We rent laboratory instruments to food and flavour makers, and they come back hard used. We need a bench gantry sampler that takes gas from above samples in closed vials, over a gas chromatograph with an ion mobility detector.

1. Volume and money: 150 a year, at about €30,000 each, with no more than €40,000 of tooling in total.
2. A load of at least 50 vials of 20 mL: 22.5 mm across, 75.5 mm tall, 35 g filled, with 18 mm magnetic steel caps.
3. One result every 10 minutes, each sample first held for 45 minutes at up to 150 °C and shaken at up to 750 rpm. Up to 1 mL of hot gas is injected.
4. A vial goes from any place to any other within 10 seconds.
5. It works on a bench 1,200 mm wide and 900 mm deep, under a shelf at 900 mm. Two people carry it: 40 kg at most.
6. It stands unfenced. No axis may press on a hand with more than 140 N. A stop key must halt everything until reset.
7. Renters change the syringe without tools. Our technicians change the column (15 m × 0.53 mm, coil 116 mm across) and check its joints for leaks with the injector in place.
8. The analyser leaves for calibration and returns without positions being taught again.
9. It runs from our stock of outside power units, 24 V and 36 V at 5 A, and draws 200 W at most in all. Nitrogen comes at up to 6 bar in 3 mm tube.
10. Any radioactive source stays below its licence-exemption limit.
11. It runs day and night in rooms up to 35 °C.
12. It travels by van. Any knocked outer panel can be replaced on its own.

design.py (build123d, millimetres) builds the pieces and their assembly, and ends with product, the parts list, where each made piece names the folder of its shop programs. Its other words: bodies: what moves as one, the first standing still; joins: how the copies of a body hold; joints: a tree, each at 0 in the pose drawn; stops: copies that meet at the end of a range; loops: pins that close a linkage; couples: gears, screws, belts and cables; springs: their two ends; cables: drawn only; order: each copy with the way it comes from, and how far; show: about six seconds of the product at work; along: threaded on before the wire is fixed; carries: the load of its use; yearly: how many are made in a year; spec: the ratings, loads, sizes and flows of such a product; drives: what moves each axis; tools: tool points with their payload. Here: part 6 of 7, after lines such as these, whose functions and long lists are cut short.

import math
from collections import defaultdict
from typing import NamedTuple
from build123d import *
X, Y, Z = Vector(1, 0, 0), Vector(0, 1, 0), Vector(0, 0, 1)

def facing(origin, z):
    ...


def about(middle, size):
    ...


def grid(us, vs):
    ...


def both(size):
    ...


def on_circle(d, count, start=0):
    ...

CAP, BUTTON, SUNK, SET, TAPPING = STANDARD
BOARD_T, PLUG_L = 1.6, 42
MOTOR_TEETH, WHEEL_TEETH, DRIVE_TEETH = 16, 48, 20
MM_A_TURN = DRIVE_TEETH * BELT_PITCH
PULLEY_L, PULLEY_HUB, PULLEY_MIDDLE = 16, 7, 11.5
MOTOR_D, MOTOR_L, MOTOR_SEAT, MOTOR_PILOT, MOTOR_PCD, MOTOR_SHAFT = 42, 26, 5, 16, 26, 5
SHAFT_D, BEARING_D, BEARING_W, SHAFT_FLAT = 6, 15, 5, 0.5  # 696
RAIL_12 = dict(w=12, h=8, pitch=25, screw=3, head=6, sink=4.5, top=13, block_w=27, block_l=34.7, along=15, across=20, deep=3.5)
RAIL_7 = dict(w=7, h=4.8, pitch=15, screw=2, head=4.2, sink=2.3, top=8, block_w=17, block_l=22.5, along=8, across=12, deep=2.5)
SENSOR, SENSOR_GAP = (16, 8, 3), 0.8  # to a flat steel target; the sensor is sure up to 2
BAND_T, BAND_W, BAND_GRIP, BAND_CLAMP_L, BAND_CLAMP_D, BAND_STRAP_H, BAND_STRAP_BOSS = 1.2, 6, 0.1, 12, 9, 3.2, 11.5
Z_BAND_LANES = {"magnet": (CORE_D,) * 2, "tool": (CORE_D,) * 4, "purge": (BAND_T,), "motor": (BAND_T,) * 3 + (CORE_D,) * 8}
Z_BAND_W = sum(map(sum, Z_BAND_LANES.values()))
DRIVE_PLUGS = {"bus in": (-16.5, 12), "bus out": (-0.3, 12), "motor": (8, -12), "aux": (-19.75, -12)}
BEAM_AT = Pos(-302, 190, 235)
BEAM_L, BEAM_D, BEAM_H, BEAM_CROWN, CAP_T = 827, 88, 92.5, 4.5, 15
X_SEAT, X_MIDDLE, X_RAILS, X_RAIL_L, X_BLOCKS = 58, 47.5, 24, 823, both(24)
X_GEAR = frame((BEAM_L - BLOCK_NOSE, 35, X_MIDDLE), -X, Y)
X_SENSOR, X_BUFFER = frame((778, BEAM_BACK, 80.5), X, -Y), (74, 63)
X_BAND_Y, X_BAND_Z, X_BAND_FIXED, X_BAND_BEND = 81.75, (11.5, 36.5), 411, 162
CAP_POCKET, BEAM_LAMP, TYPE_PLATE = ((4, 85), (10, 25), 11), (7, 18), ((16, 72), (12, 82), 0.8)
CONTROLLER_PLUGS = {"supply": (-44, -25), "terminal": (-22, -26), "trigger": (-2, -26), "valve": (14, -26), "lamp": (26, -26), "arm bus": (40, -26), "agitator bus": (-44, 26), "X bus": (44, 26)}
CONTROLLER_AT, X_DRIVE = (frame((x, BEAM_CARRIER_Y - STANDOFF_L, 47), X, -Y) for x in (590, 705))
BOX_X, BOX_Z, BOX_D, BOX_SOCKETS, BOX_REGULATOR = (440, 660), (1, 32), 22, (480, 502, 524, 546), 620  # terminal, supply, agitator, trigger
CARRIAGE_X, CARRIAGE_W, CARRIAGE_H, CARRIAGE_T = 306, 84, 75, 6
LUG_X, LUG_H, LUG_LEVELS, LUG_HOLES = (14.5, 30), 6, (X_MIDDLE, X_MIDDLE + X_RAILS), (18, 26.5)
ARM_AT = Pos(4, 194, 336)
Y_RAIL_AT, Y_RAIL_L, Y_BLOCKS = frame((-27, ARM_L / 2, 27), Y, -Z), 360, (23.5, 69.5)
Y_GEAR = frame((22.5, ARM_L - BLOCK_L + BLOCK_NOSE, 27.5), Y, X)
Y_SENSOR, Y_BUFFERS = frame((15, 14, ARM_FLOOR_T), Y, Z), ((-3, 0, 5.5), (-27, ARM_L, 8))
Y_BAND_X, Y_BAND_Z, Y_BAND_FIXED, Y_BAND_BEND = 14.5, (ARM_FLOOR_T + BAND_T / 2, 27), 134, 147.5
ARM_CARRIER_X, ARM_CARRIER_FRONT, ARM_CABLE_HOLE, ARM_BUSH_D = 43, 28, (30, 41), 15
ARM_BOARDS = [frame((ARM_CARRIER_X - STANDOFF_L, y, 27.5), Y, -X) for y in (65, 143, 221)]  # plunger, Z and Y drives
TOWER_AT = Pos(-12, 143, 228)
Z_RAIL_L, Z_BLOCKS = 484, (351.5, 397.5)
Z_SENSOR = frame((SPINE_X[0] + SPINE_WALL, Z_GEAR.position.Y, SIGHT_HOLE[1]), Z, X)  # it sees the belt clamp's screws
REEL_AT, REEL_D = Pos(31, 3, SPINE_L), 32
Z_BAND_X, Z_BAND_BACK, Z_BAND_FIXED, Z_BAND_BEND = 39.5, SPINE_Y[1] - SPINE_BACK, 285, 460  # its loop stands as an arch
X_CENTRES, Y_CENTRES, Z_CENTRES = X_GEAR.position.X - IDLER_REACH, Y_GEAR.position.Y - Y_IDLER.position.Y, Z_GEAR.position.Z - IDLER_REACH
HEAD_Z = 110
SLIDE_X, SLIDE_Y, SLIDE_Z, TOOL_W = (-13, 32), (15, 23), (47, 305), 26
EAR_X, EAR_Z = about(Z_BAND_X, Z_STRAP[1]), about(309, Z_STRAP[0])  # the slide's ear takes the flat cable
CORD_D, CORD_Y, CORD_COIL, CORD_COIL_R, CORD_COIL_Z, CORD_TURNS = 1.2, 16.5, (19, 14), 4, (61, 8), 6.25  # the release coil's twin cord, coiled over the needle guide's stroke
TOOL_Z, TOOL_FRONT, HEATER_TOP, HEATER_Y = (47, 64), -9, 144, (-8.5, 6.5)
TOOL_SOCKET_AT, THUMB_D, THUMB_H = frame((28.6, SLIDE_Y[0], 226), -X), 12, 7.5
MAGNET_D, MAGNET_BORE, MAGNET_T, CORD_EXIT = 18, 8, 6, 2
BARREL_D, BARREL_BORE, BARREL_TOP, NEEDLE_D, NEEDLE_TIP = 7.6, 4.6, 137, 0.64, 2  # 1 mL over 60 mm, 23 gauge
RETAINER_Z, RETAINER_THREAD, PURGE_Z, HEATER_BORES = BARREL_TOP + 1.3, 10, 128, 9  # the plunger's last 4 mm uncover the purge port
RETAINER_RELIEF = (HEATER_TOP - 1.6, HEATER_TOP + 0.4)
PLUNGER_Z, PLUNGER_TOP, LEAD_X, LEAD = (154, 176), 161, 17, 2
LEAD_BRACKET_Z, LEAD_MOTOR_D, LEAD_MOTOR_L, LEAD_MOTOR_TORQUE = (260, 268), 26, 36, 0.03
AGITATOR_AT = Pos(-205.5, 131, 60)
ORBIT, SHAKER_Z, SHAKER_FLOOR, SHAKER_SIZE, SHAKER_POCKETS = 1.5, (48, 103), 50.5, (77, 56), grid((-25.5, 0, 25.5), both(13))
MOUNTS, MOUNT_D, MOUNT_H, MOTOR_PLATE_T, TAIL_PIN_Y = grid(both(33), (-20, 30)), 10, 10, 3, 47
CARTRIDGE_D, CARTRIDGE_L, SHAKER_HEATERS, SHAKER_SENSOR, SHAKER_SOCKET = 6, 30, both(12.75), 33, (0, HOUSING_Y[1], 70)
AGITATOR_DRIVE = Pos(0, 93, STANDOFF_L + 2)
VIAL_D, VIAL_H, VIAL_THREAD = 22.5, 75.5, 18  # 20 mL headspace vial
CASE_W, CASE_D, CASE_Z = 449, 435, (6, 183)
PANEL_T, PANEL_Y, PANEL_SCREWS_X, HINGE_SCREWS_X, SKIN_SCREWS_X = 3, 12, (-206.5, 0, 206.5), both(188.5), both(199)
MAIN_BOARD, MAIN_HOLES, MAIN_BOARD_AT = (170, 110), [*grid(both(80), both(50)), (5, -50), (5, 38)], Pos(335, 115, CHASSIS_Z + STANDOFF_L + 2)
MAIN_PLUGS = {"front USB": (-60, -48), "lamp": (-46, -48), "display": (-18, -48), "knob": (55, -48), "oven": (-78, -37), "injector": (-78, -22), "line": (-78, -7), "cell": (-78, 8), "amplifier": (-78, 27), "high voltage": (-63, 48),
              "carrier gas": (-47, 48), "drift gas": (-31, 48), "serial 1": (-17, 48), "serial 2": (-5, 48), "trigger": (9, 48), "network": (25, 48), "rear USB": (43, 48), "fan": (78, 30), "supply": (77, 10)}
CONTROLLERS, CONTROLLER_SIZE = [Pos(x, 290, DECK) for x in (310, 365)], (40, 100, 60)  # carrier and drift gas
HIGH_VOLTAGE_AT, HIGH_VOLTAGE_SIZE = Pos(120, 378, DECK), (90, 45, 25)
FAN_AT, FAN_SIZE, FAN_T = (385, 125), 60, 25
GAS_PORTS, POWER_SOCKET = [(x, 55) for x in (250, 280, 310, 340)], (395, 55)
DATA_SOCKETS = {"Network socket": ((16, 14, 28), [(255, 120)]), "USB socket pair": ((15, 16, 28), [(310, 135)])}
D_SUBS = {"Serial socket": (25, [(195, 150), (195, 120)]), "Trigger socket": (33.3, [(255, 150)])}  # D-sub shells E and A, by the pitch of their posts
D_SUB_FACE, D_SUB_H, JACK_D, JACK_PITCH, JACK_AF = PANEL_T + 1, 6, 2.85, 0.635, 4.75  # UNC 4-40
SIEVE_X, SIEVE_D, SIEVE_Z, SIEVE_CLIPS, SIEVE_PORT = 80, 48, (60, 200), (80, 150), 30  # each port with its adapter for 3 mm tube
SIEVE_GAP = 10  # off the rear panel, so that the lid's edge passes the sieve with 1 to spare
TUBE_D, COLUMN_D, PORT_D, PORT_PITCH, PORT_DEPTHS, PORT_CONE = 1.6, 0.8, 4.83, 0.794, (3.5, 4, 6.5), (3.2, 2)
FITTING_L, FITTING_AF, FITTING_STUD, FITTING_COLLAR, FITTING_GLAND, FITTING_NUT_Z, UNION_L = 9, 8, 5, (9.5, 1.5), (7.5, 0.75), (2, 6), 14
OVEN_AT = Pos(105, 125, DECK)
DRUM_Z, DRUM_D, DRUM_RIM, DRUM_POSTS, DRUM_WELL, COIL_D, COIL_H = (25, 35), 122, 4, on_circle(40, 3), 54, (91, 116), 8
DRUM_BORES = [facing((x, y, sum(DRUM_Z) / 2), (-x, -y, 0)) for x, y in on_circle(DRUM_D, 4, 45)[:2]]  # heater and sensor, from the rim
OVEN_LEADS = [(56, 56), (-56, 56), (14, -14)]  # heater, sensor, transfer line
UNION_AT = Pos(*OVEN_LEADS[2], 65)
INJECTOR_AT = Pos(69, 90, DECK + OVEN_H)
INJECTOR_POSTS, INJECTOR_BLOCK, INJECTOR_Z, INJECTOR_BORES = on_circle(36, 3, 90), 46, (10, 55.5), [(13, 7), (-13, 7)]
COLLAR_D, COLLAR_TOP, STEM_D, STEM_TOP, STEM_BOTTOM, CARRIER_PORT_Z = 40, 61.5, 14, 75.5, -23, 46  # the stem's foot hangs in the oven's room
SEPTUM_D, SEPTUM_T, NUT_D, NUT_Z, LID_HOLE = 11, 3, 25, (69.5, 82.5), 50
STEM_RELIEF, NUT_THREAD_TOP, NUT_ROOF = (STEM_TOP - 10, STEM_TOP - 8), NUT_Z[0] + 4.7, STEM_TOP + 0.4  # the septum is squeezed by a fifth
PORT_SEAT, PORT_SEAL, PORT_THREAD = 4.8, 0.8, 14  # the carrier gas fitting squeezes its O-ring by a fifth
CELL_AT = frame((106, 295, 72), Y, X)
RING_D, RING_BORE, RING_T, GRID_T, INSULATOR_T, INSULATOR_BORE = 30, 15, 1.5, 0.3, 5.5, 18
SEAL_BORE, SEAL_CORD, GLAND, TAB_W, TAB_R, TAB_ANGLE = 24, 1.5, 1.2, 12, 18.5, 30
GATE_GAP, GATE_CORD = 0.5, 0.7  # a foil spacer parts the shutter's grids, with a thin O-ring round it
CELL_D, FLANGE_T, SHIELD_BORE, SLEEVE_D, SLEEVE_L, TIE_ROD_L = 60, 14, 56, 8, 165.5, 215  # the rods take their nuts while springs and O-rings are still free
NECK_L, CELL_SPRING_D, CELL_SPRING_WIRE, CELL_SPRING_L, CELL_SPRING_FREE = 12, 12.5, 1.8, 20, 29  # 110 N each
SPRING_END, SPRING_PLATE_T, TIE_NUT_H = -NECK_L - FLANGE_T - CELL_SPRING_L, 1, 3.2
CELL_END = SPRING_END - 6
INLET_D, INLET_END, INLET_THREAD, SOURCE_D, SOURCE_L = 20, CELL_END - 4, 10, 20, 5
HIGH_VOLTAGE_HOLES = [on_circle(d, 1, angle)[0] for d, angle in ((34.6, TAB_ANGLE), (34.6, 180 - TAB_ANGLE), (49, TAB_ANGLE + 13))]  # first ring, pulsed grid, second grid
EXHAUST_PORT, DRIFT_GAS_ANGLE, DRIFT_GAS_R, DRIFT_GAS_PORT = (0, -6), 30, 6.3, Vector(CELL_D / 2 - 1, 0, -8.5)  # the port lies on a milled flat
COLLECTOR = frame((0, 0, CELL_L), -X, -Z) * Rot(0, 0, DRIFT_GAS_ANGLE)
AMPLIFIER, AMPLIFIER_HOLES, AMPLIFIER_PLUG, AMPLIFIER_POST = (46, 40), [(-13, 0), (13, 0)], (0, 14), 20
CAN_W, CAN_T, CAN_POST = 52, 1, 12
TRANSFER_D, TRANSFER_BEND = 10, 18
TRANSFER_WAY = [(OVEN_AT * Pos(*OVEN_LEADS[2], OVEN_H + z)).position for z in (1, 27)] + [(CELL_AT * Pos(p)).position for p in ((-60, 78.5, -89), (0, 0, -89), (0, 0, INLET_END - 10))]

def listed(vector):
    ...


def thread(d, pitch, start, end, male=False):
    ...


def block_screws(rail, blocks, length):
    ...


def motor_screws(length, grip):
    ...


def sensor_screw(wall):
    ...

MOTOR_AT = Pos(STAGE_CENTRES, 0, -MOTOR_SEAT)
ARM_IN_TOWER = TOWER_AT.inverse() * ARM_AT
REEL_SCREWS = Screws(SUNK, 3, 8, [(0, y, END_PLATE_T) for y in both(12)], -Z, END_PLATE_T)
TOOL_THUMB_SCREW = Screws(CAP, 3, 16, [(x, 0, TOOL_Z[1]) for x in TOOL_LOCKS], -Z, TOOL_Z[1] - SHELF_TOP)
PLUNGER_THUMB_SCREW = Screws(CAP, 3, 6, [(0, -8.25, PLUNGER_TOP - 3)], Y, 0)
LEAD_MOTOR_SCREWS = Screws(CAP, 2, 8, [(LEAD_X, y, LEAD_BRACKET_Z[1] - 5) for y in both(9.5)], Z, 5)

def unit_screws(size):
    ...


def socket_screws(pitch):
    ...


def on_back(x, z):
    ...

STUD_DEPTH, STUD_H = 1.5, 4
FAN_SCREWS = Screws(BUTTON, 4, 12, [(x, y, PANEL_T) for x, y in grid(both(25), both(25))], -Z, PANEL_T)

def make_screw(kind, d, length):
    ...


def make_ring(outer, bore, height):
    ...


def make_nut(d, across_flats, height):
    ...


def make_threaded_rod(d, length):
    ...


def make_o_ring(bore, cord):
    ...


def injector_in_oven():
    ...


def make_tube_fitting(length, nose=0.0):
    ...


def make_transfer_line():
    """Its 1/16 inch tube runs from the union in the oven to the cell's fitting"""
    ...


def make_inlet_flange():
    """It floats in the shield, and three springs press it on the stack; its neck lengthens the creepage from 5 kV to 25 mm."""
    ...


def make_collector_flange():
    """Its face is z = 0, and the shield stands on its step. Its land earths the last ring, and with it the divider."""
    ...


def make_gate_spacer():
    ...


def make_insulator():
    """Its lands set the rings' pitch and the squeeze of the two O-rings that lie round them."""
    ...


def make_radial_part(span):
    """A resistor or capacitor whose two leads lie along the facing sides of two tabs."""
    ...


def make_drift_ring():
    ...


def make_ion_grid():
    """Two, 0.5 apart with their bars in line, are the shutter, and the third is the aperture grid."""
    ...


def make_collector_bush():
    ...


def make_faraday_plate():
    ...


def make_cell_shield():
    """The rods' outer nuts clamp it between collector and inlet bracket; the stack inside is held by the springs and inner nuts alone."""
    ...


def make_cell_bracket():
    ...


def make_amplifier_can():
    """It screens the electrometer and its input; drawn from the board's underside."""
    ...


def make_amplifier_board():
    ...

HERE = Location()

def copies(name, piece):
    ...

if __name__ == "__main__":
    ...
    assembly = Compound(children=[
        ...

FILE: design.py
        *copies("Carrier fitting", make_tube_fitting(PORT_THREAD, INJECTOR_BLOCK / 2 - PORT_THREAD - PORT_SEAT - PORT_SEAL)),  # Carrier fitting
        *copies("Transfer line", make_transfer_line()),  # Transfer line
        *copies("Inlet flange", make_inlet_flange()),  # Inlet flange
        *copies("Collector flange", make_collector_flange()),  # Collector flange
        *copies("Tritium source", make_ring(SOURCE_D, 14, SOURCE_L)),  # Tritium source
        *copies("Insulator", make_insulator()),  # Insulator
        *copies("Cell O-ring", make_o_ring(SEAL_BORE, SEAL_CORD)),  # Cell O-ring
        *copies("Gate O-ring", make_o_ring(SEAL_BORE, GATE_CORD)),  # Gate O-ring
        *copies("Drift ring", make_drift_ring()),  # Drift ring
        *copies("Divider resistor", make_radial_part(INSULATOR_T)),  # Divider resistor
        *copies("Gate resistor", make_radial_part(INSULATOR_T + GRID_T + GATE_GAP)),  # Gate resistor
        *copies("Aperture capacitor", make_radial_part(INSULATOR_T)),  # Aperture capacitor
        *copies("Ion grid", make_ion_grid()),  # Ion grid
        *copies("Gate spacer", make_gate_spacer()),  # Gate spacer
        *copies("Collector bush", make_collector_bush()),  # Collector bush
        *copies("Faraday plate", make_faraday_plate()),  # Faraday plate
        *copies("Cell shield", make_cell_shield()),  # Cell shield
        *copies("Cell heater", make_ring(CELL_D + 3, CELL_D + 0.1, 155)),  # Cell heater
        *copies("Cell bracket", make_cell_bracket()),  # Cell bracket
        *copies("Tie rod", make_threaded_rod(4, TIE_ROD_L)),  # Tie rod
        *copies("Rod sleeve", make_ring(SLEEVE_D, 4.1, SLEEVE_L)),  # Rod sleeve
        *copies("Cell spring", make_ring(CELL_SPRING_D, CELL_SPRING_D - 2 * CELL_SPRING_WIRE, CELL_SPRING_L)),  # Cell spring
        *copies("Spring plate", make_ring(12, 4.3, SPRING_PLATE_T)),  # Spring plate
        *copies("Tie nut", make_nut(4, 7, TIE_NUT_H)),  # Tie nut
        *copies("Amplifier board", make_amplifier_board()),  # Amplifier board
        *copies("Amplifier can", make_amplifier_can()),  # Amplifier can
        *copies("Button screw M3x5", make_screw(BUTTON, 3, 5)),  # Button screw M3x5
        *copies("Button screw M3x6", make_screw(BUTTON, 3, 6)),  # Button screw M3x6
        *copies("Button screw M3x8", make_screw(BUTTON, 3, 8)),  # Button screw M3x8
        *copies("Button screw M3x10", make_screw(BUTTON, 3, 10)),  # Button screw M3x10
        *copies("Button screw M4x6", make_screw(BUTTON, 4, 6)),  # Button screw M4x6
        *copies("Button screw M4x8", make_screw(BUTTON, 4, 8)),  # Button screw M4x8
        *copies("Button screw M4x12", make_screw(BUTTON, 4, 12)),  # Button screw M4x12
        *copies("Button screw M4x14", make_screw(BUTTON, 4, 14)),  # Button screw M4x14
        *copies("Cap screw M2x6", make_screw(CAP, 2, 6)),  # Cap screw M2x6
        *copies("Cap screw M2x8", make_screw(CAP, 2, 8)),  # Cap screw M2x8
        *copies("Cap screw M2x12", make_screw(CAP, 2, 12)),  # Cap screw M2x12
        *copies("Cap screw M3x6", make_screw(CAP, 3, 6)),  # Cap screw M3x6
        *copies("Cap screw M3x8", make_screw(CAP, 3, 8)),  # Cap screw M3x8
        *copies("Cap screw M3x10", make_screw(CAP, 3, 10)),  # Cap screw M3x10
        *copies("Cap screw M3x12", make_screw(CAP, 3, 12)),  # Cap screw M3x12
        *copies("Cap screw M3x20", make_screw(CAP, 3, 20)),  # Cap screw M3x20
        *copies("Cap screw M3x30", make_screw(CAP, 3, 30)),  # Cap screw M3x30
        *copies("Cap screw M3x35", make_screw(CAP, 3, 35)),  # Cap screw M3x35
        *copies("Cap screw M4x10", make_screw(CAP, 4, 10)),  # Cap screw M4x10
        *copies("Cap screw M5x16", make_screw(CAP, 5, 16)),  # Cap screw M5x16
        *copies("Cap screw M5x20", make_screw(CAP, 5, 20)),  # Cap screw M5x20
        *copies("Cap screw M5x25", make_screw(CAP, 5, 25)),  # Cap screw M5x25
        *copies("Cap screw M5x60", make_screw(CAP, 5, 60)),  # Cap screw M5x60
        *copies("Countersunk screw M2x4", make_screw(SUNK, 2, 4)),  # Countersunk screw M2x4
        *copies("Countersunk screw M2x5", make_screw(SUNK, 2, 5)),  # Countersunk screw M2x5
        *copies("Countersunk screw M2x8", make_screw(SUNK, 2, 8)),  # Countersunk screw M2x8
        *copies("Countersunk screw M3x6", make_screw(SUNK, 3, 6)),  # Countersunk screw M3x6
        *copies("Countersunk screw M3x8", make_screw(SUNK, 3, 8)),  # Countersunk screw M3x8
        *copies("Countersunk screw M3x10", make_screw(SUNK, 3, 10)),  # Countersunk screw M3x10
        *copies("Countersunk screw M3x12", make_screw(SUNK, 3, 12)),  # Countersunk screw M3x12
        *copies("Countersunk screw M3x14", make_screw(SUNK, 3, 14)),  # Countersunk screw M3x14
        *copies("Countersunk screw M3x16", make_screw(SUNK, 3, 16)),  # Countersunk screw M3x16
        *copies("Countersunk screw M3x20", make_screw(SUNK, 3, 20)),  # Countersunk screw M3x20
        *copies("Countersunk screw M4x10", make_screw(SUNK, 4, 10)),  # Countersunk screw M4x10
        *copies("Countersunk screw M4x12", make_screw(SUNK, 4, 12)),  # Countersunk screw M4x12
        *copies("Countersunk screw M4x16", make_screw(SUNK, 4, 16)),  # Countersunk screw M4x16
        *copies("Countersunk screw M4x20", make_screw(SUNK, 4, 20)),  # Countersunk screw M4x20
        *copies("Set screw M3x3", make_screw(SET, 3, 3)),  # Set screw M3x3
        *copies("Set screw M3x4", make_screw(SET, 3, 4)),  # Set screw M3x4
        *copies("Set screw M3x6", make_screw(SET, 3, 6)),  # Set screw M3x6
        *copies("Set screw M3x8", make_screw(SET, 3, 8)),  # Set screw M3x8
        *copies("Set screw M3x10", make_screw(SET, 3, 10)),  # Set screw M3x10
        *copies("Set screw M3x12", make_screw(SET, 3, 12)),  # Set screw M3x12
        *copies("Set screw M4x10", make_screw(SET, 4, 10)),  # Set screw M4x10
        *copies("Tapping screw 2.9x13", make_screw(TAPPING, 2.9, 13)),  # Tapping screw 2.9x13
    ])


# ---------------------------------------------------------------- product

AL, AL_SHEET, AL_PROFILE, STAINLESS, POM = "aluminium 6061-T6", "aluminium 5052-H32", "aluminium 6063-T6", "stainless steel 303", "acetal (POM)"
LIGHT, WHITE, RED = "#d2d2d7 paint", "#dedede paint", "#b3200f anodised aluminium"
SERVO = "flat brushless servo motor 42 mm, 36 V 50 W, 0.09 N m, with Hall sensors and 2048-line encoder"
LEAD_SERVO = "brushless servo motor 26 mm, 36 V 15 W, 0.03 N m, with encoder, lead screw Tr5 x 2 and nut"
IDLER = "toothed idler GT2, 20 teeth, with ball bearings, bore 5"
GUIDE_12, GUIDE_7 = "profile rail and carriage miniature 12, standard, 2.84 kN", "profile rail and carriage miniature 7, standard, 0.98 kN"
SYRINGE = "gas-tight headspace syringe 1 mL with side port, flatted hub and 23 gauge needle"
TOOL_CONNECTOR = "latching miniature plug and socket, keyed, 4 poles, 50 V 2 A"
RING_ENCODER = "hollow-shaft rotary encoder 30 mm, 30 detents, 5 V"
KNOB_ENCODER = "rotary encoder EC11, 20 detents, with push switch, 5 V"
TACT_SWITCH = "tact switch 6 x 6 x 5, surface mount, 3.4 N, 12 V 50 mA"
STOP_SWITCH = "tact switch 6 x 6 x 5, normally closed, surface mount, 3.4 N, 32 V 50 mA"
FAN = "fan 60 x 25, 24 V 2 W"


def made(material, finish, **more):
    return {"material": material, "finish": finish, **more}


def bought(name, material, finish, grams, **more):
    return {"bought": name, "material": material, "finish": finish, "grams": grams, **more}


def pulley(teeth, bore, hub, grams):
    return bought(f"GT2 pulley with one set screw, {teeth} teeth, 7 wide, bore {bore}", "aluminium 6061", "aluminium", grams, threads=[thread(3, 0.5, (0, bore / 2, PULLEY_HUB / 2), (0, hub / 2, PULLEY_HUB / 2))])


def belt(length, form="cut from the roll"):
    return bought(f"timing belt GT2, 6 wide, {form}, {length:g} long", "rubber", "black rubber", round(0.0075 * length, 1), flexible=True)


def post(length, male):
    head = thread(3, 0.5, (0, 0, length), (0, 0, length + (6 if male else -7)), male)
    return bought(f"hexagon standoff M3 x {length}, {'male and female' if male else 'female'}", "stainless steel", "stainless steel", round(0.18 * length, 1), threads=[thread(3, 0.5, (0, 0, 0), (0, 0, 7)), head])


def knurled_screw(length):
    return bought(f"knurled thumb screw M3 x {length}, with collar, head 12 x 7.5", "stainless steel", "stainless steel", round(3.4 + 0.05 * length, 1), threads=[thread(3, 0.5, (0, 0, 0), (0, 0, -length), True)])


def data_socket(name, piece):
    return bought(name, "steel", "nickel", 10, threads=socket_screws(DATA_SOCKETS[piece][0][2]).threads(6))


def round_socket(name, locking=True):
    return bought(name, "brass", "nickel", 12, threads=[thread(12, 1, (0, 0, 0), (0, 0, -12), True)] + [thread(12, 1, (0, 0, 2), (0, 0, 9), True)] * locking)


def round_plug(name):
    return bought(name, "TPU", "black plastic", 8, threads=[thread(12, 1, (0, 0, 3), (0, 0, 9))])


def jack_thread(start, end, male=False, x=0):
    return thread(JACK_D, JACK_PITCH, (x, 0, start), (x, 0, end), male)


def port_thread(mouth, way):
    return thread(PORT_D, PORT_PITCH, (0, 0, mouth), (0, 0, mouth + way * PORT_DEPTHS[1]))


PIECES = {
    "Gear block": made(AL, "aluminium"),
    "X gear block": made(AL, "aluminium"),
    "Output shaft": made(STAINLESS, "stainless steel"),
    "X output shaft": made(STAINLESS, "stainless steel"),
    "Shaft bearing outer": {"bought": "BEARING 696"},
    "Shaft bearing inner": {"bought": "BEARING 696"},
    "Shaft spacer": bought("spacer ring 6 x 8 x 2", "stainless steel", "stainless steel", 0.3),
    "Bearing spacer": bought("spacer tube 6 x 8 x 18", "stainless steel", "stainless steel", 3),
    "Servo motor": bought(SERVO, "steel", "black steel", 145, threads=motor_screws(8, 0).threads(5)),
    "Servo motor shaft": bought(SERVO, "steel", "ground steel", 6),
    "Motor pulley": pulley(MOTOR_TEETH, MOTOR_SHAFT, 13, 4),
    "Belt wheel": pulley(WHEEL_TEETH, SHAFT_D, 18, 20),
    "Drive pulley": pulley(DRIVE_TEETH, SHAFT_D, 16, 6),
    "Stage belt": belt(130, "endless"),
    "Idler fork": made(AL, "aluminium"),
    "Y idler fork": made(AL, "aluminium"),
    "Idler": bought(IDLER, "aluminium 6061", "aluminium", 4),
    "Idler sleeve": bought(IDLER, "bearing steel", "ground steel", 2),
    "Idler pin": {"bought": "ISO2338 5x14"},
    "Belt clamp": made("PA12", "black plastic"),
    "Band clamp": made("PA12", "black plastic"),
    "Band strap": made("PA12", "black plastic"),
    "Z band strap": made(AL, "aluminium"),
    "Guide block": bought(GUIDE_12, "bearing steel", "ground steel", 34, threads=block_screws(RAIL_12, [0], 6).threads(RAIL_12["deep"])),
    "Home sensor": bought("inductive proximity sensor, flat, 16 x 8 x 3, 2.5 mm range, 10 to 36 V, NPN, with threaded bush M2", "PBT-GF30", "black plastic", 2, threads=sensor_screw(0).threads(SENSOR[2])),
    "Home flag": made("steel DC01", "zinc steel"),
    "Flag bolt": {"bought": "ISO4017 M4x8", "finish": "zinc steel"},
    "Flag nut": {"bought": "ISO4035 M4"},
    "Flag pin": {"bought": "ISO2338 3x10"},  # these locate the upright, the syringe tool and the tower's cover
    "Dowel": {"bought": "ISO2338 4x10"},
    "End buffer": {"bought": "FOOT 10x3"},
    "Drive board": made("FR4", "green plastic"),
    "Clinch standoff": {"bought": "STANDOFF M3x6"},
    "Clinch nut M3": {"bought": "CLINCH M3"},
    "Clinch nut M4": {"bought": "CLINCH M4"},
    "Round socket": round_socket("locking panel socket M12, A-coded, 5 poles, 60 V 4 A a pole"),
    "Terminal socket": round_socket("locking panel socket M12, B-coded, 5 poles, 60 V 4 A a pole"),
    "Signal socket": round_socket("locking panel socket M12, D-coded, 4 poles, 60 V 4 A a pole"),
    "Supply socket": round_socket("push-pull panel socket 12 mm, keyed 60 degrees, 4 poles, 60 V 8 A", False),
    "Analyser supply socket": round_socket("push-pull panel socket 12 mm, keyed 110 degrees, 2 poles, 60 V 10 A", False),
    "Round plug": round_plug("moulded plug M12, A-coded, 5 poles, 60 V 4 A a pole"),
    "Terminal plug": round_plug("moulded plug M12, B-coded, 5 poles, 60 V 4 A a pole"),
    "Signal plug": round_plug("moulded plug M12, D-coded, 4 poles, 60 V 4 A a pole"),
    "Socket nut": bought("panel nut M12 x 1", "brass", "nickel", 2, threads=[thread(12, 1, (0, 0, 0), (0, 0, 3))]),
    "Lamp": {"bought": "LED 3", "finish": "#1f3d2a plastic"},
    "Baseplate": made(AL_SHEET, "#a9a9a6 aluminium"),
    "Case lock": made(AL, LIGHT),
    "Foot": made(AL, LIGHT),
    "Leg": made(AL_PROFILE, LIGHT),
    "Leg clamp": made(AL_PROFILE, "aluminium"),
    "Module clamp": made(AL_PROFILE, "aluminium"),
    "Clamp jaw": made(AL_PROFILE, "aluminium"),
    "X beam": made(AL_PROFILE, LIGHT),
    "Left cap": made(AL, LIGHT),
    "Right cap": made(AL, LIGHT),
    "Type plate": made(AL_SHEET, "aluminium"),
    "Rear cover": made(AL_SHEET, LIGHT),
    "Upper cover": made(AL_SHEET, LIGHT),
    "Slot bar": made(AL, LIGHT),
    "Socket box": made("PA12", "light grey plastic"),
    "Purge regulator": bought("miniature pressure regulator, 6 bar to 0.5 bar, with 36 V shut-off valve, panel thread M12 x 1", "aluminium 6061", "black steel", 60, threads=[thread(12, 1, (0, 0, 0), (0, 0, -12), True)]),
    "Beam carrier": made(AL_SHEET, "aluminium"),
    "Controller board": made("FR4", "green plastic"),
    "X rail": bought(GUIDE_12, "bearing steel", "ground steel", round(0.65 * X_RAIL_L)),
    "X belt": belt(2 * X_CENTRES + MM_A_TURN),
    "X carriage": made(AL, "aluminium"),
    "Upright": made(AL, "aluminium"),
    "Guard bracket": made("stainless steel 304", "stainless steel"),
    "Guard": made("acrylic", "clear"),
    "Guard washer": {"bought": "ISO7089 M4"},
    "Spring washer": bought("spring washer DIN 127 M4", "stainless steel", "stainless steel", 0.2),
    "Y arm": made(AL_PROFILE, LIGHT),
    "Arm floor": made(AL_SHEET, LIGHT),
    "Arm front plate": made(AL, "aluminium"),
    "Arm cable bush": bought("nylon cable bush 15 x 13 x 11", "PA6", "black plastic", 0.6),
    "Arm cap": made(AL_SHEET, LIGHT),
    "Saddle": made(AL, "black anodised aluminium"),
    "Arm carrier": made(AL_SHEET, "aluminium"),
    "Y rail": bought(GUIDE_12, "bearing steel", "ground steel", round(0.65 * Y_RAIL_L)),
    "Y belt": belt(2 * Y_CENTRES + MM_A_TURN),
    "Spine": made(AL_PROFILE, LIGHT),
    "Tower foot": made(AL_SHEET, LIGHT),
    "Lid pusher": made(POM, "white plastic"),
    "Tower top": made(AL_SHEET, LIGHT),
    "Balance reel": bought("constant-force spring reel with cord, 8 N, 450 mm stroke", "stainless steel", "black plastic", 25, threads=REEL_SCREWS.threads(6)),
    "Tower cover": made(AL_SHEET, WHITE),
    "Cover cap": made("PA12", "#dcdcdc plastic"),
    "Window": made("acrylic", "clear"),
    "Window sill": made("acrylic", "clear"),
    "Window nut": bought("hexagon nut M2", "stainless steel", "stainless steel", 0.1, threads=[thread(2, 0.4, (0, 0, 0), (0, 0, 1.6))]),
    "Heat sign": bought("hot-surface warning sign, self-adhesive, 26 wide", "PVC", "#f2c500 plastic", 0.1),
    "Z rail": bought(GUIDE_12, "bearing steel", "ground steel", round(0.65 * Z_RAIL_L)),
    "Z belt": belt(2 * Z_CENTRES + MM_A_TURN),
    "Z slide": made(AL, "aluminium"),
    "Cord clip": made("PA12", "black plastic"),
    "Tool base": made(AL, "black anodised aluminium"),
    "Tool shoe": made("PPS-GF40", "#c9b28a plastic"),
    "Shoe washer": {"bought": "ISO7089 M2"},
    "Conical washer": bought("conical spring washer DIN 6796 M2, 0.6 high and pressed flat", "stainless steel", "stainless steel", 0.05),
    "Tool thumb screw": knurled_screw(TOOL_THUMB_SCREW.length),
    "Plunger thumb screw": knurled_screw(PLUNGER_THUMB_SCREW.length),
    "Tool socket": bought(TOOL_CONNECTOR, "PA6", "black plastic", 1),
    "Tool plug": bought(TOOL_CONNECTOR, "PA6", "black plastic", 0.8),

    "Syringe heater": made(AL, "aluminium", threads=[thread(RETAINER_THREAD, 1, (0, 0, HEATER_TOP), (0, 0, HEATER_TOP - 6.5))]),
    "Syringe cartridge": bought("cartridge heater 4 x 40, 36 V 20 W, with thermal fuse", "stainless steel", "stainless steel", 3),
    "Temperature sensor": bought("Pt1000 probe 3 x 20", "stainless steel", "stainless steel", 1),
    "Syringe barrel": bought(SYRINGE, "glass", "clear", 7),
    "Syringe plunger": bought(SYRINGE, "stainless steel", "stainless steel", 3),
    "Syringe O-ring": {"bought": "ORING 5x1.5", "material": "rubber FKM"},
    "Purge seal": bought("silicone sleeve 5 x 1, 200 deg C", "silicone", "red rubber", 0.1),
    "Retainer": made("PTFE", "white plastic", threads=[thread(RETAINER_THREAD, 1, (0, 0, RETAINER_Z), (0, 0, RETAINER_RELIEF[0]), True)]),
    "Needle guide": made(AL, "black anodised aluminium"),
    "Vial magnet": bought("permanent holding magnet with release coil, ring 18 x 8 x 6, holds 8 N without current and lets go at 36 V 0.1 A", "steel", "nickel", 8),
    "Guide rod": made(STAINLESS, "blackened steel"),
    "E-clip": {"bought": "DIN6799 3.2"},
    "Guide spring": made("stainless steel 304", "stainless steel"),
    "Spring seat": made(AL, "aluminium"),
    "Plunger rail": bought(GUIDE_7, "bearing steel", "ground steel", 21),
    "Plunger guide block": bought(GUIDE_7, "bearing steel", "ground steel", 10, threads=block_screws(RAIL_7, [0], 6).threads(RAIL_7["deep"])),
    "Plunger carriage": made(AL, "aluminium"),
    "Lead bracket": made(AL, "aluminium"),
    "Plunger motor": bought(LEAD_SERVO, "steel", "black steel", 85, threads=LEAD_MOTOR_SCREWS.threads(4)),
    "Lead screw": bought(LEAD_SERVO, "stainless steel", "stainless steel", 30),
    "Lead nut": bought(LEAD_SERVO, "brass", "brass", 6),
    "Agitator base": made(AL, WHITE),
    "Agitator foot": {"bought": "FOOT 6x2"},
    "Agitator cheek": made(AL_SHEET, LIGHT),
    "Agitator housing": made(AL_PROFILE, "#b4b4b2 paint"),
    "Agitator deck": made(POM, "white plastic"),
    "Lid frame": made(AL_SHEET, WHITE),
    "Agitator lid": made(AL_SHEET, "#e2e2e0 anodised aluminium"),
    "Lid plate": made(POM, "white plastic"),
    "Lid pin": made(STAINLESS, "stainless steel"),
    "Spring anchor": bought("grooved pin with neck DIN 1469, 3 x 6", "stainless steel", "stainless steel", 0.3),
    "Lid spring": made("stainless steel 304", "stainless steel"),
    "Rubber mount": bought("rubber buffer 10 x 10, stud and tapped hole M4", "rubber NR", "black rubber", 3, threads=[thread(4, 0.7, (0, 0, 0), (0, 0, -10), True), thread(4, 0.7, (0, 0, MOUNT_H), (0, 0, MOUNT_H - 4))]),
    "Motor plate": made("stainless steel 304", "stainless steel"),
    "Tail pin": {"bought": "ISO2338 5x20"},
    "Agitator motor": bought(SERVO + ", short shaft", "steel", "black steel", 145, threads=motor_screws(8, 0).threads(5)),
    "Agitator motor shaft": bought(SERVO + ", short shaft", "steel", "ground steel", 5),
    "Eccentric": made(STAINLESS, "stainless steel"),
    "Crank bearing outer": {"bought": "BEARING 6801"},
    "Crank bearing inner": {"bought": "BEARING 6801"},
    "Shaker bearer": made(AL, "aluminium"),
    "Heat break": bought("PEEK spacer 3.2 x 6 x 6, 250 deg C", "PEEK", "#c9b28a plastic", 0.2),
    "Shaker block": made(AL, "aluminium"),
    "Shaker jacket": bought("silicone sponge strip 55 x 3, self-adhesive, 200 deg C, 275 long", "silicone", "#c8552b rubber", 12),
    "Shaker tail": made("PTFE", "white plastic"),
    "Agitator cartridge": bought("cartridge heater 6 x 30, 36 V 30 W, with thermal fuse", "stainless steel", "stainless steel", 5),
    "Tray hanger": made(AL_SHEET, LIGHT),
    "Tray holder": made(AL, WHITE),
    "Rack pin": {"bought": "ISO2338 4x12"},
    "Rear rack pin": {"bought": "ISO2338 6x12"},
    "Rack": made(AL, "#9c9c9a anodised aluminium"),
    "Vial": bought("headspace vial 20 mL, 22.5 x 75.5, 18 mm thread", "glass", "clear", 15, threads=[thread(VIAL_THREAD, 2, (0, 0, VIAL_H), (0, 0, 68), True)]),
    "Vial cap": bought("magnetic screw cap 18 mm with silicone and PTFE septum", "steel", "#1565b0 paint", 2, threads=[thread(VIAL_THREAD, 2, (0, 0, -6), (0, 0, 0))]),
    "Terminal front": made("PA12", "#5c5a58 plastic"),
    "Terminal back": made("PA12", "#5c5a58 plastic"),
    "Terminal display": bought("colour display module 3.5 inch, SPI, 3.3 V 0.4 W", "glass", "#e4f0ee plastic", 35),
    "Key board": made("FR4", "green plastic"),
    "Key switch": bought(TACT_SWITCH, "PA6", "black plastic", 0.25),
    "Key switch button": bought(TACT_SWITCH, "PA6", "black plastic", 0.05),
    "Stop switch": bought(STOP_SWITCH, "PA6", "black plastic", 0.25),
    "Stop switch button": bought(STOP_SWITCH, "PA6", "black plastic", 0.05),
    "Key": made("PA12", "black plastic"),
    "Back key": made("PA12", "black plastic"),
    "Stop key": made("PA12", "black plastic"),
    "Enter key": made(AL, "aluminium"),
    "Scroll wheel": made(AL, "aluminium"),
    "Wheel encoder": bought(RING_ENCODER, "PA6", "black plastic", 3),
    "Wheel encoder ring": bought(RING_ENCODER, "PA6", "black plastic", 1),
    "Bend relief": bought("bend and strain relief, moulded on the 5 mm cable", "rubber", "black rubber", 1.5),
    "Terminal holder": made(AL_SHEET, "#5c5a58 paint"),
    "Cross rail": made(AL, "aluminium"),
    "Case side": made(AL_SHEET, "#6f7074 paint"),
    "Corner trim": made(AL_PROFILE, "#b9babd paint"),
    "Case lid": made(AL_SHEET, "#c3c4c7 paint"),
    "Case floor": made(AL_SHEET, "#c3c4c7 paint"),
    "Case foot": made(POM, "black plastic"),
    "Front panel": made(AL_SHEET, WHITE),
    "Blind standoff": bought("concealed-head clinch standoff M3 x 4", "stainless steel", "stainless steel", 0.8, threads=[thread(3, 0.5, (0, 0, STUD_H), (0, 0, -0.8))]),
    "Panel hinge": bought("front panel hinge for 19-inch cases, 24 x 7", "zinc", "nickel", 3),
    "Display": bought("6.4 inch VGA touch display, 130 x 98 active, 24 V 4 W", "glass", "#d5e0f0 plastic", 380),
    "Display gasket": made("rubber EPDM", "black rubber"),
    "USB socket": bought("USB-A panel socket with lead, 5 V 0.5 A", "steel", "nickel", 8),
    "Knob encoder": bought(KNOB_ENCODER, "zinc", "zinc steel", 4, threads=[thread(7, 0.75, (0, 0, 0), (0, 0, 7), True)]),
    "Knob encoder shaft": bought(KNOB_ENCODER, "aluminium 6061", "aluminium", 1.5),
    "Encoder nut": bought("panel nut M7 x 0.75", "brass", "nickel", 0.8, threads=[thread(7, 0.75, (0, 0, 0), (0, 0, 2))]),
    "Knob": made(STAINLESS, "stainless steel"),
    "Rear panel": made(AL_SHEET, "aluminium"),
    "Serial socket": bought("D-sub socket, 9 poles", "steel", "nickel", 5),
    "Trigger socket": bought("D-sub socket, 15 poles", "steel", "nickel", 7),
    "Trigger plug": bought("moulded D-sub plug, 15 poles, with locking screws", "PVC", "grey plastic", 18, threads=[jack_thread(D_SUB_FACE + D_SUB_H, D_SUB_FACE + 2, True, x) for x in about(0, D_SUBS["Trigger socket"][0])]),
    "Jack post": bought("D-sub jack post, UNC 4-40", "brass", "nickel", 1, threads=[jack_thread(0, -8, True), jack_thread(D_SUB_H, 1)]),
    "Jack nut": bought("small hexagon nut, UNC 4-40", "brass", "nickel", 0.2, threads=[jack_thread(0, 1.6)]),
    "Network socket": data_socket("RJ45 panel socket", "Network socket"),
    "USB socket pair": data_socket("double USB-A panel socket", "USB socket pair"),
    "Gas port": bought("bulkhead compression union for 3 mm tube, 10 bar", "stainless steel 316", "stainless steel", 25, threads=[thread(12, 1, (0, 0, 0), (0, 0, -12), True)]),
    "Fan": bought(FAN, "PBT-GF30", "black plastic", 45, threads=FAN_SCREWS.threads(FAN_T)),
    "Fan rotor": bought(FAN, "PBT-GF30", "black plastic", 15),
    "Molecular sieve": bought("molecular sieve trap 200 mL, 1/8 inch ports with adapters for 3 mm tube, 10 bar", "aluminium 6061", "aluminium", 350),
    "Sieve clip": bought("pipe clip for 48 mm", "PP", "black plastic", 7),
    "Chassis": made(AL_SHEET, "aluminium"),
    "Tall clinch standoff": {"bought": "STANDOFF M3x8"},
    "Main board": made("FR4", "green plastic"),
    "Processor module": bought("processor module 400 MHz with 16 GB, solder-down, 5 V 2 W", "FR4", "black plastic", 15),
    "Pressure controller": bought("electronic pressure controller, 6 bar in, 0 to 500 mL/min, 24 V 3 W", "aluminium 6061", "aluminium", 350, threads=unit_screws(CONTROLLER_SIZE).threads(6)),
    "High-voltage module": bought("reversible high-voltage module 5 kV 0.2 mA, with floating gate pulser of 100 V and 20 to 500 microseconds, 24 V 3 W", "steel", "zinc steel", 180, threads=unit_screws(HIGH_VOLTAGE_SIZE).threads(6)),
    "Oven hood": made(AL_SHEET, "aluminium"),
    "Oven door": made(AL_SHEET, "aluminium"),
    "Foam plug": made("foam", "light grey foam"),
    "Foam floor": made("foam", "light grey foam"),
    "Foam ring": made("foam", "light grey foam"),
    "Foam roof": made("foam", "light grey foam"),
    "Column drum": made(AL, "aluminium"),
    "Column": bought("capillary column 15 m x 0.53 mm, coiled", "stainless steel", "#9a5a20 plastic", 40),
    "Drum post": post(DRUM_Z[0], False),
    "Injector post": post(INJECTOR_Z[0], True),
    "Amplifier post": post(AMPLIFIER_POST, True),
    "Can post": post(CAN_POST, True),
    "Analyser cartridge": bought("cartridge heater 6 x 30, 24 V 25 W, with thermal fuse", "stainless steel", "stainless steel", 5),
    "Injector block": made(AL, "aluminium"),
    "Injector collar": made(AL, RED),
    "Injector body": made("stainless steel 316", "stainless steel", threads=[thread(STEM_D, 1, (0, 0, STEM_TOP - 1), (0, 0, STEM_RELIEF[1]), True)]),
    "Liner": bought("deactivated glass liner 4 x 3 x 90", "glass", "clear", 1.2),
    "Liner O-ring": {"bought": "ORING 4x1.5", "material": "rubber FKM"},
    "Port O-ring": {"bought": "ORING 2x1", "material": "rubber FKM"},
    "Septum": bought("injector septum 11 mm, pre-drilled", "silicone", "red rubber", 0.3),
    "Septum nut": made(AL, RED, threads=[thread(STEM_D, 1, (0, 0, NUT_Z[0]), (0, 0, NUT_THREAD_TOP))]),
    "Cable bush": bought("silicone grommet for a 10 mm hole, bore 6", "silicone", "black rubber", 0.3),
    "Lead bush": bought("silicone grommet for a 4 mm hole, bore 2", "silicone", "black rubber", 0.1),
    "Inlet fitting": bought("plastic finger-tight fitting M5 for 1/16 inch tube", "PTFE", "#c9b28a plastic", 1, threads=[thread(5, 0.8, (0, 0, 0), (0, 0, -INLET_THREAD), True)]),
    "Tube fitting": bought("compression fitting M5 with sealing collar, port UNF 10-32 for 1/16 inch tube", "stainless steel 316", "stainless steel", 4, threads=[thread(5, 0.8, (0, 0, 0), (0, 0, -FITTING_STUD), True), port_thread(FITTING_L, -1)]),
    "Fitting O-ring": {"bought": "ORING 5x1", "material": "rubber FKM"},
    "Fitting nut": bought("male nut UNF 10-32 for 1/16 inch tube", "stainless steel 316", "stainless steel", 1.5, threads=[thread(PORT_D, PORT_PITCH, (0, 0, FITTING_NUT_Z[0]), (0, 0, -PORT_DEPTHS[0]), True)]),
    "Tube ferrule": bought("ferrule for 1/16 inch tube", "stainless steel 316", "stainless steel", 0.1),
    "Column ferrule": bought("reducing ferrule 1/16 inch to 0.8, graphite and polyimide", "graphite", "black plastic", 0.02),
    "Column union": bought("zero-dead-volume union, two ports UNF 10-32 for 1/16 inch tube", "stainless steel 316", "stainless steel", 5, threads=[port_thread(side * UNION_L / 2, -side) for side in both(1)]),
    "Carrier fitting": bought("compression fitting M5, long, with flat sealing nose, for 1/16 inch tube", "stainless steel 316", "stainless steel", 6, threads=[thread(5, 0.8, (0, 0, 0), (0, 0, -PORT_THREAD), True)]),
    "Transfer line": bought("heated transfer line with 1/16 inch tube, 10 x 300, 24 V 10 W, with Pt1000 and thermal fuse", "silicone", "#c8552b rubber", 22),
    "Inlet flange": made("PTFE", "white plastic"),
    "Collector flange": made(STAINLESS, "stainless steel"),
    "Tritium source": bought("sealed tritium source 300 MBq, ring 20 x 14 x 5", "stainless steel", "stainless steel", 6),
    "Insulator": made("PTFE", "white plastic"),
    "Cell O-ring": {"bought": "ORING 24x1.5", "material": "rubber FKM"},
    "Gate O-ring": {"bought": "ORING 24x0.7", "material": "rubber FKM"},
    "Drift ring": made("stainless steel 304", "nickel"),
    "Divider resistor": bought("thick-film high-voltage resistor 10 megohm, 0.25 W, 1 kV, radial, pitch 5", "ceramic", "#7fb2d8 paint", 0.15),
    "Gate resistor": bought("thick-film high-voltage resistor 10 megohm, 0.25 W, 1 kV, radial, leads spread to 5.8", "ceramic", "#7fb2d8 paint", 0.15),
    "Aperture capacitor": bought("ceramic capacitor 22 nF, 630 V, radial, pitch 5", "ceramic", "#2f6fc0 paint", 0.2),
    "Ion grid": made("stainless steel 304", "nickel"),
    "Gate spacer": made("PTFE", "white plastic"),
    "Collector bush": made("PTFE", "white plastic"),
    "Faraday plate": made("brass C360", "gold"),
    "Cell shield": made(AL, "aluminium"),
    "Cell heater": bought("silicone heating sleeve 60 x 155, 24 V 30 W, with Pt1000 and thermal fuse", "silicone", "#c8552b rubber", 60),
    "Cell bracket": made(AL_SHEET, "aluminium"),
    "Tie rod": {"bought": f"ROD M4x{TIE_ROD_L}"},
    "Rod sleeve": bought("PTFE tube 4 x 8, cut to length, 40 kV through its wall", "PTFE", "white plastic", 13),
    "Cell spring": made("stainless steel 304", "stainless steel"),
    "Spring plate": bought("large or penny washer ISO7093 M4, 12 x 1, zinc steel", "steel", "zinc steel", 0.8),
    "Tie nut": {"bought": "ISO4032 M4"},
    "Amplifier board": made("FR4", "green plastic"),
    "Amplifier can": made(AL_SHEET, "aluminium"),
}



BLACK, GREY, BAND, SILICONE, TEFLON, PEEK, CAPILLARY = "black rubber", "#a8a29c rubber", "#8d9094 plastic", "silicone", "white plastic", "#c9b28a plastic", "stainless steel"
CARRIAGE_AT, HEAD_AT = BEAM_AT * Pos(CARRIAGE_X, 0, 0), TOWER_AT * Pos(0, 0, HEAD_Z)
PLUNGER_DRIVE, Z_DRIVE, Y_DRIVE = ARM_BOARDS


def on(body, origin, *corners):
    """Corners (x, y, z) on a body; a fourth number is a corner's own radius."""
    return [(body, (origin * Pos(corner[:3])).position, *corner[3:]) for corner in corners]


def cable(d, finish, *legs, bend=3.5):
    """Lays a cable through corners, each rounded with so many diameters' radius."""
    corners = [corner for leg in legs for corner in leg]
    ways = [(b[1] - a[1]).normalized() for a, b in zip(corners, corners[1:])]
    through = [(*corners[0], ways[0])]
    for (body, point, *own), before, after in zip(corners[1:], ways, ways[1:]):
        half, r = math.radians(before.get_angle(after)) / 2, own[0] if own else bend * d
        through.append((body, point - before * (r * math.tan(half)), before))
        if half > 0.45:
            through.append((body, point + (after - before).normalized() * (r / math.cos(half) - r), (before + after).normalized()))
        if half > 0.02:
            through.append((body, point + after * (r * math.tan(half)), after))
    through.append((*corners[-1], ways[-1]))
    return {"d": d, "finish": finish, "through": [[body, listed(point), listed(way)] for body, point, way in through]}


def pair(d, apart, *legs):
    """Both leads of a lamp, fan or heater, side by side."""
    return [cable(d, finish, *([(body, point + Vector(apart) * side) for body, point in leg] for leg in legs)) for side, finish in zip(both(0.5), ("red rubber", BLACK))]


def plug(body, board, at, rise):
    """From a connector straight up off its board."""
    return on(body, board, (*at, BOARD_T), (*at, BOARD_T + rise))


def beam_plug(board, name, rise=22):
    return plug("frame", BEAM_AT * board, {**DRIVE_PLUGS, **CONTROLLER_PLUGS}[name], rise)


def arm_plug(board, name, rise=11):
    return plug("arm", ARM_AT * board, DRIVE_PLUGS[name], rise)


def main_plug(name, rise):
    return plug("frame", MAIN_BOARD_AT, MAIN_PLUGS[name], rise)


def fixed(*corners):
    return on("frame", HERE, *corners)


def round_web(z, y=81):
    """Under the X gear unit, and round the web through the right cap."""
    return on("frame", BEAM_AT, (BEAM_L + 8.5, 21, z), (BEAM_L + 8.5, y, z))


def to_box(x, z):
    """On along the rear cover to a socket."""
    return round_web(z) + on("frame", BEAM_AT, (x + 2, 81.5, z), (x, BEAM_D + BOX_D - 12, sum(BOX_Z) / 2))


def x_and_y_loops(lane):
    """One lane of the flat cable: the rolling loop behind the rails, through the upright, over the saddle and its lug, and the rolling loop in the arm."""
    (low, high), y, r = X_BAND_Z, X_BAND_Y + lane, (X_BAND_Z[1] - X_BAND_Z[0]) / 2 - 0.1
    x_loop = on("frame", BEAM_AT, (X_BAND_FIXED, y, low), (X_BAND_BEND - r, y, low, r), (X_BAND_BEND - r, y, high, r)) + on("carriage", CARRIAGE_AT, (0, y, high), (11.5, y, high), (10, y, LUG_LEVELS[0]), (7 + lane / 2, 109, LUG_LEVELS[0]))
    (low, high), x, r = Y_BAND_Z, Y_BAND_X + lane, (Y_BAND_Z[1] - Y_BAND_Z[0]) / 2 - 0.1
    saddle = on("carriage", ARM_AT, (7 + lane / 2, 105, 4.5), (7 + lane / 2, 46.8, 4.5), (7 + lane / 2, 46.8, 36), (7 + lane / 2, 33, 36), (x, 20, 36), (x, 3.3, 36), (x, 3.3, high), (x, Y_SENSOR.position.Y, high))
    return x_loop + saddle + on("arm", ARM_AT, (x, Y_BAND_BEND + r, high, r), (x, Y_BAND_BEND + r, low, r), (x, Y_BAND_FIXED - 12, low), (x + 10, Y_BAND_FIXED - 30, 5))


def to_tower(x, z, y):
    """Through the hole in front plate and spine, to where the cable turns upward."""
    x, z = ARM_CABLE_HOLE[0] + x, ARM_CABLE_HOLE[1] + z
    return on("arm", ARM_AT, (x, 12, z), (x, y - ARM_IN_TOWER.position.Y, z))


def z_lanes(name):
    """The cores of one lead in the Z band: each one's thickness, and its place across the band."""
    cores = [(lead, d) for lead, sizes in Z_BAND_LANES.items() for d in sizes]
    return [(d, sum(size for _, size in cores[:k]) + (d - Z_BAND_W) / 2) for k, (lead, d) in enumerate(cores) if lead == name]


def z_loop(lane):
    """One core of the flat cable: up the spine through its strap, over the arch, and down through the strap on the slide."""
    back, front, x = Z_BAND_BACK - BAND_T / 2, SLIDE_Y[0] - BAND_T / 2, Z_BAND_X + lane
    r = (back - front) / 2 - 0.1
    return (to_tower(lane / 2, 2.5, 34) + on("arm", TOWER_AT, (46 + lane / 2, 34, 180), (x, back, Z_BAND_FIXED - 40), (x, back, Z_BAND_BEND + r, r), (x, front, Z_BAND_BEND + r, r))
            + on("slide", HEAD_AT, (x, front, EAR_Z[0] - 8)))


def coil(centre, r, heights, turns, start, way):
    """Corners of a helix, one for each quarter turn from an angle; way is 1 to the left and -1 to the right."""
    count = round(4 * turns)
    places = [on_circle(2 * r * math.sqrt(2), 1, start + way * (45 + 90 * k))[0] for k in range(count)]
    return [(centre[0] + x, centre[1] + y, heights[0] + (heights[1] - heights[0]) * k / (count - 1), r - 0.05) for k, (x, y) in enumerate(places)]


def magnet_cord():
    """From the band down the slide's edge through five clips, and as a retractile coil to the needle guide."""
    turns, wide, narrow = coil(CORD_COIL, CORD_COIL_R, CORD_COIL_Z, CORD_TURNS, 90, -1), SLIDE_X[1] + CORD_D / 2, CORD_D / 2 - SLIDE_X[0]
    edge = [(wide, SLIDE_Y[0] - BAND_T / 2, 290), (wide, CORD_Y, 280), (wide, CORD_Y, 214.8, 6.6), (narrow, CORD_Y, 189.8, 11.4), (narrow, CORD_Y, CORD_COIL_Z[0] + 1)]
    groove = [(x, CORD_EXIT, CORD_COIL_Z[1]) for x in (CORD_COIL[0] + CORD_COIL_R, TOOL_W / 2)] + [(MAGNET_D / 2 - 1, CORD_EXIT, MAGNET_T + CORD_D / 2)]
    return on("slide", HEAD_AT, *edge, *turns[: len(turns) // 2]) + on("needle guide", HEAD_AT, *turns[len(turns) // 2 :], *groove)


def tool_plug(x):
    return on("slide", HEAD_AT * TOOL_SOCKET_AT, (x, 3, -14), (x, 3, -20))


def back_of(piece, k=0):
    """From the main board's side into the back of a socket on the rear panel."""
    return on("frame", on_back(*{**DATA_SOCKETS, **D_SUBS}[piece][1][k]), (0, 0, -60), (0, 0, -8 if piece in D_SUBS else -16))


def oven_lead(k, rise):
    """Down through its grommet into a rear corner of the room, and into the drum's rim."""
    return on("frame", OVEN_AT, (*OVEN_LEADS[k], rise), (*OVEN_LEADS[k], sum(DRUM_Z) / 2), tuple(DRUM_BORES[k].position))


def column_ends():
    """The inlet end makes a slack turn over the coil; the outlet end rises from its inside to the union."""
    at, top, (x, y) = injector_in_oven().position, DRUM_Z[1] + COIL_H, OVEN_LEADS[2]
    slack = coil((0, 0), 48, (top + 2, top + 0.4), 0.75, 270, 1)
    inlet = [(at.X, at.Y, at.Z + STEM_BOTTOM + FITTING_STUD), (at.X, at.Y, top + 2, 19), (-4, -48, top + 2, 19), *slack, (-48, -4, top)]
    outlet = [(x, y, UNION_AT.position.Z - 0.5), (x, y, DRUM_Z[1] - 3, 19), (x, 41, DRUM_Z[1] + 4, 25), (-20, 41, DRUM_Z[1] + 4)]
    return [cable(COLUMN_D, CAPILLARY, on("frame", OVEN_AT, *corners)) for corners in (inlet, outlet)]


def aux_pole(number):
    """One of the six poles of a drive board's aux plug; 3 and 4 are the switched output."""
    return DRIVE_PLUGS["aux"][0] + 2.5 * (number - 3.5), DRIVE_PLUGS["aux"][1]


def shaker_lead(x, aside, rise, pole):
    """From the agitator's drive board, through the gap over the bearer, and up into the heated block."""
    gap = SHAKER_Z[0] - 4.6
    return plug("frame", AGITATOR_AT * AGITATOR_DRIVE, aux_pole(pole), rise), on("shaker", AGITATOR_AT, (aside, 45, gap + 1), (aside, 15, gap), (x, 0, gap), (x, 0, SHAKER_Z[0]))


def injector_lead(k, rise):
    return on("frame", INJECTOR_AT, (*INJECTOR_BORES[k], rise), (*INJECTOR_BORES[k], INJECTOR_Z[0]))


def line_lead(part, rise):
    """Down into the transfer line, so far along its level run."""
    x, y, z = TRANSFER_WAY[1] + (TRANSFER_WAY[2] - TRANSFER_WAY[1]) * part
    return fixed((x, y, z + rise), (x, y, z + TRANSFER_D / 2))


def gas_port(k):
    return on("frame", on_back(*GAS_PORTS[k]), (0, 0, -35), (0, 0, -4))


def controller_port(k, end):
    return on("frame", CONTROLLERS[k], *((0, end * (CONTROLLER_SIZE[1] / 2 + out), 15) for out in (10, 25)))


def high_voltage(k, z):
    """A core from the module, through inlet bracket and flange, to a height in the stack."""
    return on("frame", HIGH_VOLTAGE_AT, (-36 + 5 * k, 0, HIGH_VOLTAGE_SIZE[2]), (-36 + 5 * k, 0, 70 + 4 * k)) + on("frame", CELL_AT, (45, 20 + 4 * k, CELL_END - 16), (*HIGH_VOLTAGE_HOLES[k], CELL_END - 16), (*HIGH_VOLTAGE_HOLES[k], z))


def drift_gas_port(out):
    return tuple(DRIFT_GAS_PORT + X * out)


COLLECTOR_AT = CELL_AT * COLLECTOR
SIEVE_Y = CASE_D - PANEL_Y + PANEL_T + SIEVE_GAP + SIEVE_D / 2

# Sampler: rail +36V, 5 A, from its outside power unit through the supply socket and the controller's 5 A fuse; each board makes its own 3.3 V, 0.2 A.
#   Rail VM, 36 V, feeds the five drive boards over three five-core buses (VM, ground, CAN, VL), each with a fuse of 2.5 A. Rail VL, 36 V with a fuse of 0.5 A, feeds their processors and encoders.
#   The terminal's stop key opens a normally closed loop, as do a broken core and a pulled plug. A latch on the controller then cuts VM, and so every drive and heater, after 0.4 s for braking, and keeps it off until it is reset.
#   X, Y, Z, plunger, agitator: each motor with its Hall sensors and encoder hangs by one cable on the "motor" plug of its own drive board (three-phase bridge, 2.5 A peak). There are no brakes.
#   "aux" plugs: the home sensors of X, Y and Z; on Z's board also the vial magnet's release coil (0.1 A); on the plunger's board the syringe's heater (0.6 A) and Pt1000, through the tool's plug; on the agitator's board its two heaters (1.7 A) and Pt1000.
#   The magnet's cord, and cables of 1.5 mm and more to sensors, valve and the syringe's heater, are sheathed and hold both leads. In the X, Y and Z loops cores and purge tube lie side by side in flat, high-flex bands. The bus in the X and Y band is drawn as one strand
#   The Z band is 16 wide: the plunger motor's three phases (0.25 mm2), eight cores for its Hall sensors and encoder, four for the tool, two for the magnet (0.08 mm2), and the purge tube.
#   The controller switches the purge valve (0.1 A), feeds the terminal (36 V, CAN, stop loop), each behind a fuse of 0.5 A, and exchanges ready and start with the analyser over the trigger cable. That cable's fourth core is a release, which the latch takes away together with VM.
# Analyser: rail +24V, 5 A, from its outside power unit through the rear socket and the main board's fuse; 5 V 2 A and 3.3 V 0.5 A are made on the main board. Without the release at its trigger socket, the board switches off all but its processor.
#   Four switched outputs with Pt1000 inputs serve oven and injector (1 A each), transfer line (0.4 A) and cell (1.3 A), one the fan. Pressure controllers, high-voltage module, amplifier, display, knob, lamp and sockets each have a plug of their own.
CABLES = [
    # in the beam
    cable(3, BLACK, beam_plug(CONTROLLER_AT, "terminal"), to_box(BOX_SOCKETS[0], 14)),
    cable(3, "red rubber", beam_plug(CONTROLLER_AT, "supply", 18), to_box(BOX_SOCKETS[1], 17)),
    cable(3, BLACK, beam_plug(CONTROLLER_AT, "agitator bus", 28), on("frame", BEAM_AT, (560, 15, 20)), to_box(BOX_SOCKETS[2], 20)),
    cable(2, GREY, beam_plug(CONTROLLER_AT, "trigger", 26), to_box(BOX_SOCKETS[3], 22.3)),
    cable(1.5, GREY, beam_plug(CONTROLLER_AT, "valve", 30), to_box(BOX_REGULATOR, 23.7)),
    cable(3, BLACK, beam_plug(CONTROLLER_AT, "X bus", 15), beam_plug(X_DRIVE, "bus in", 15)[::-1]),
    cable(3, BLACK, beam_plug(X_DRIVE, "motor", 31), on("frame", BEAM_AT * X_GEAR * MOTOR_AT, (35, 0, -18), (MOTOR_D / 2, 0, -18))),
    cable(1.5, GREY, beam_plug(X_DRIVE, "aux", 34), on("frame", BEAM_AT, (745, 9, 22)), round_web(22.5), on("frame", BEAM_AT, (824.5, 80.5, 22.5), (824.5, 80.5, X_SENSOR.position.Z)), on("frame", BEAM_AT * X_SENSOR, (30, 0, 1.5), (SENSOR[0] / 2, 0, 1.5))),
    *pair(1, (1.6, 0, 1.2), beam_plug(CONTROLLER_AT, "lamp", 24), on("frame", BEAM_AT, (740, 18, 15), (BEAM_L + BEAM_LAMP[0], 18, BEAM_LAMP[1]), (BEAM_L + BEAM_LAMP[0], 9, BEAM_LAMP[1]))),
    # to the arm, and in it
    cable(BAND_T, BAND, beam_plug(CONTROLLER_AT, "arm bus", 14), round_web(X_BAND_Z[0], X_BAND_Y - 1), x_and_y_loops(-1), arm_plug(PLUNGER_DRIVE, "bus in", 12)[::-1]),
    cable(3, BLACK, arm_plug(PLUNGER_DRIVE, "bus out"), arm_plug(Z_DRIVE, "bus in")[::-1]),
    cable(3, BLACK, arm_plug(Z_DRIVE, "bus out"), arm_plug(Y_DRIVE, "bus in")[::-1]),
    cable(3, BLACK, arm_plug(Y_DRIVE, "motor", 39), on("arm", ARM_AT * Y_GEAR * MOTOR_AT, (-14.7, 15, -22))),
    cable(1.5, GREY, arm_plug(Y_DRIVE, "aux", 7), on("arm", ARM_AT, (30, 200, 3.5), (30, 45, 3.5), (15, 32, 3.5)), on("arm", ARM_AT * Y_SENSOR, (SENSOR[0] / 2, 0, 1.5))),
    # in the tower
    cable(3, BLACK, arm_plug(Z_DRIVE, "motor", 11), to_tower(-1, -3.5, 29.5), on("arm", TOWER_AT, (57, 29, 167), (57, -18, 260), (57, -18, 477), (-20, -18, 477), (-20, -18, 491.8))),
    cable(1.5, GREY, arm_plug(Z_DRIVE, "aux", 8), to_tower(2.5, -3.5, 31), on("arm", TOWER_AT, (60, 31, 160), (60, -21, 260), (60, -21, 473), (-26.5, -21, 473), (-26.5, Z_SENSOR.position.Y, 470), (-26.5, Z_SENSOR.position.Y, 429))),
    *(cable(d, BAND, arm_plug(PLUNGER_DRIVE, "motor", 9), z_loop(lane), on("slide", HEAD_AT, (Z_BAND_X + lane, 0, 280), (LEAD_X + LEAD_MOTOR_D / 2, 0, 280))) for d, lane in z_lanes("motor")),
    *(cable(d, BAND, arm_plug(PLUNGER_DRIVE, "aux", 6), z_loop(lane), on("slide", HEAD_AT, (Z_BAND_X + lane, 11, 258)), on("slide", HEAD_AT * TOOL_SOCKET_AT, (0, 3, 25), (0, 3, 19))) for d, lane in z_lanes("tool")),
    *(cable(d, BAND, plug("arm", ARM_AT * Z_DRIVE, aux_pole(pole), 5), z_loop(lane), magnet_cord()[:1]) for pole, (d, lane) in enumerate(z_lanes("magnet"), 3)),
    cable(CORD_D, BLACK, magnet_cord()),
    cable(1.5, SILICONE, tool_plug(1.2), on("slide", HEAD_AT, (29, -9.5, 185), (29, -9.5, 150), (-HEATER_BORES, -9.5, 150), (-HEATER_BORES, 1, 150), (-HEATER_BORES, 1, HEATER_TOP))),
    cable(1.5, SILICONE, tool_plug(-1.2), on("slide", HEAD_AT, (28, 3, 185), (28, 3, 150), (HEATER_BORES, 3, 150), (HEATER_BORES, 3, HEATER_TOP))),
    cable(BAND_T, TEFLON, on("frame", BEAM_AT, (BOX_REGULATOR, 98, 16), (BOX_REGULATOR, X_BAND_Y + 2.3, X_BAND_Z[0])), x_and_y_loops(2.3), on("arm", ARM_AT, (23, 40, 12), (24, 26, 43.5)),
          z_loop(z_lanes("purge")[0][1]), on("slide", HEAD_AT, (36, -18, 270), (30, -18, 235), (30, -18, PURGE_Z), (0, -18, PURGE_Z), (0, -BARREL_D / 2 - 0.5, PURGE_Z))),  # purge gas
    cable(0.6, CAPILLARY, on("arm", TOWER_AT * REEL_AT, (-2, REEL_D / 2 + 0.3, -REEL_D / 2 - 2)), on("slide", HEAD_AT, (REEL_AT.position.X - 2, sum(SLIDE_Y) / 2, EAR_Z[1]))),  # the balance reel's cord
    # in agitator and terminal
    cable(3, BLACK, on("frame", AGITATOR_AT * facing(SHAKER_SOCKET, Y), (0, 0, -12), (0, 0, -24)), plug("frame", AGITATOR_AT * AGITATOR_DRIVE, DRIVE_PLUGS["bus in"], 15)[::-1]),
    cable(3, BLACK, plug("frame", AGITATOR_AT * AGITATOR_DRIVE, DRIVE_PLUGS["motor"], 13.4), on("frame", AGITATOR_AT, (14, 50, 21), (14, 17.2, 21))),
    *(cable(1, SILICONE, *shaker_lead(x + off, 1.6 * x + off, 36, 3 + (off > 0))) for x, off in grid(SHAKER_HEATERS, both(1))),
    cable(1.2, SILICONE, *shaker_lead(SHAKER_SENSOR, SHAKER_SENSOR - 5, 40, 2)),
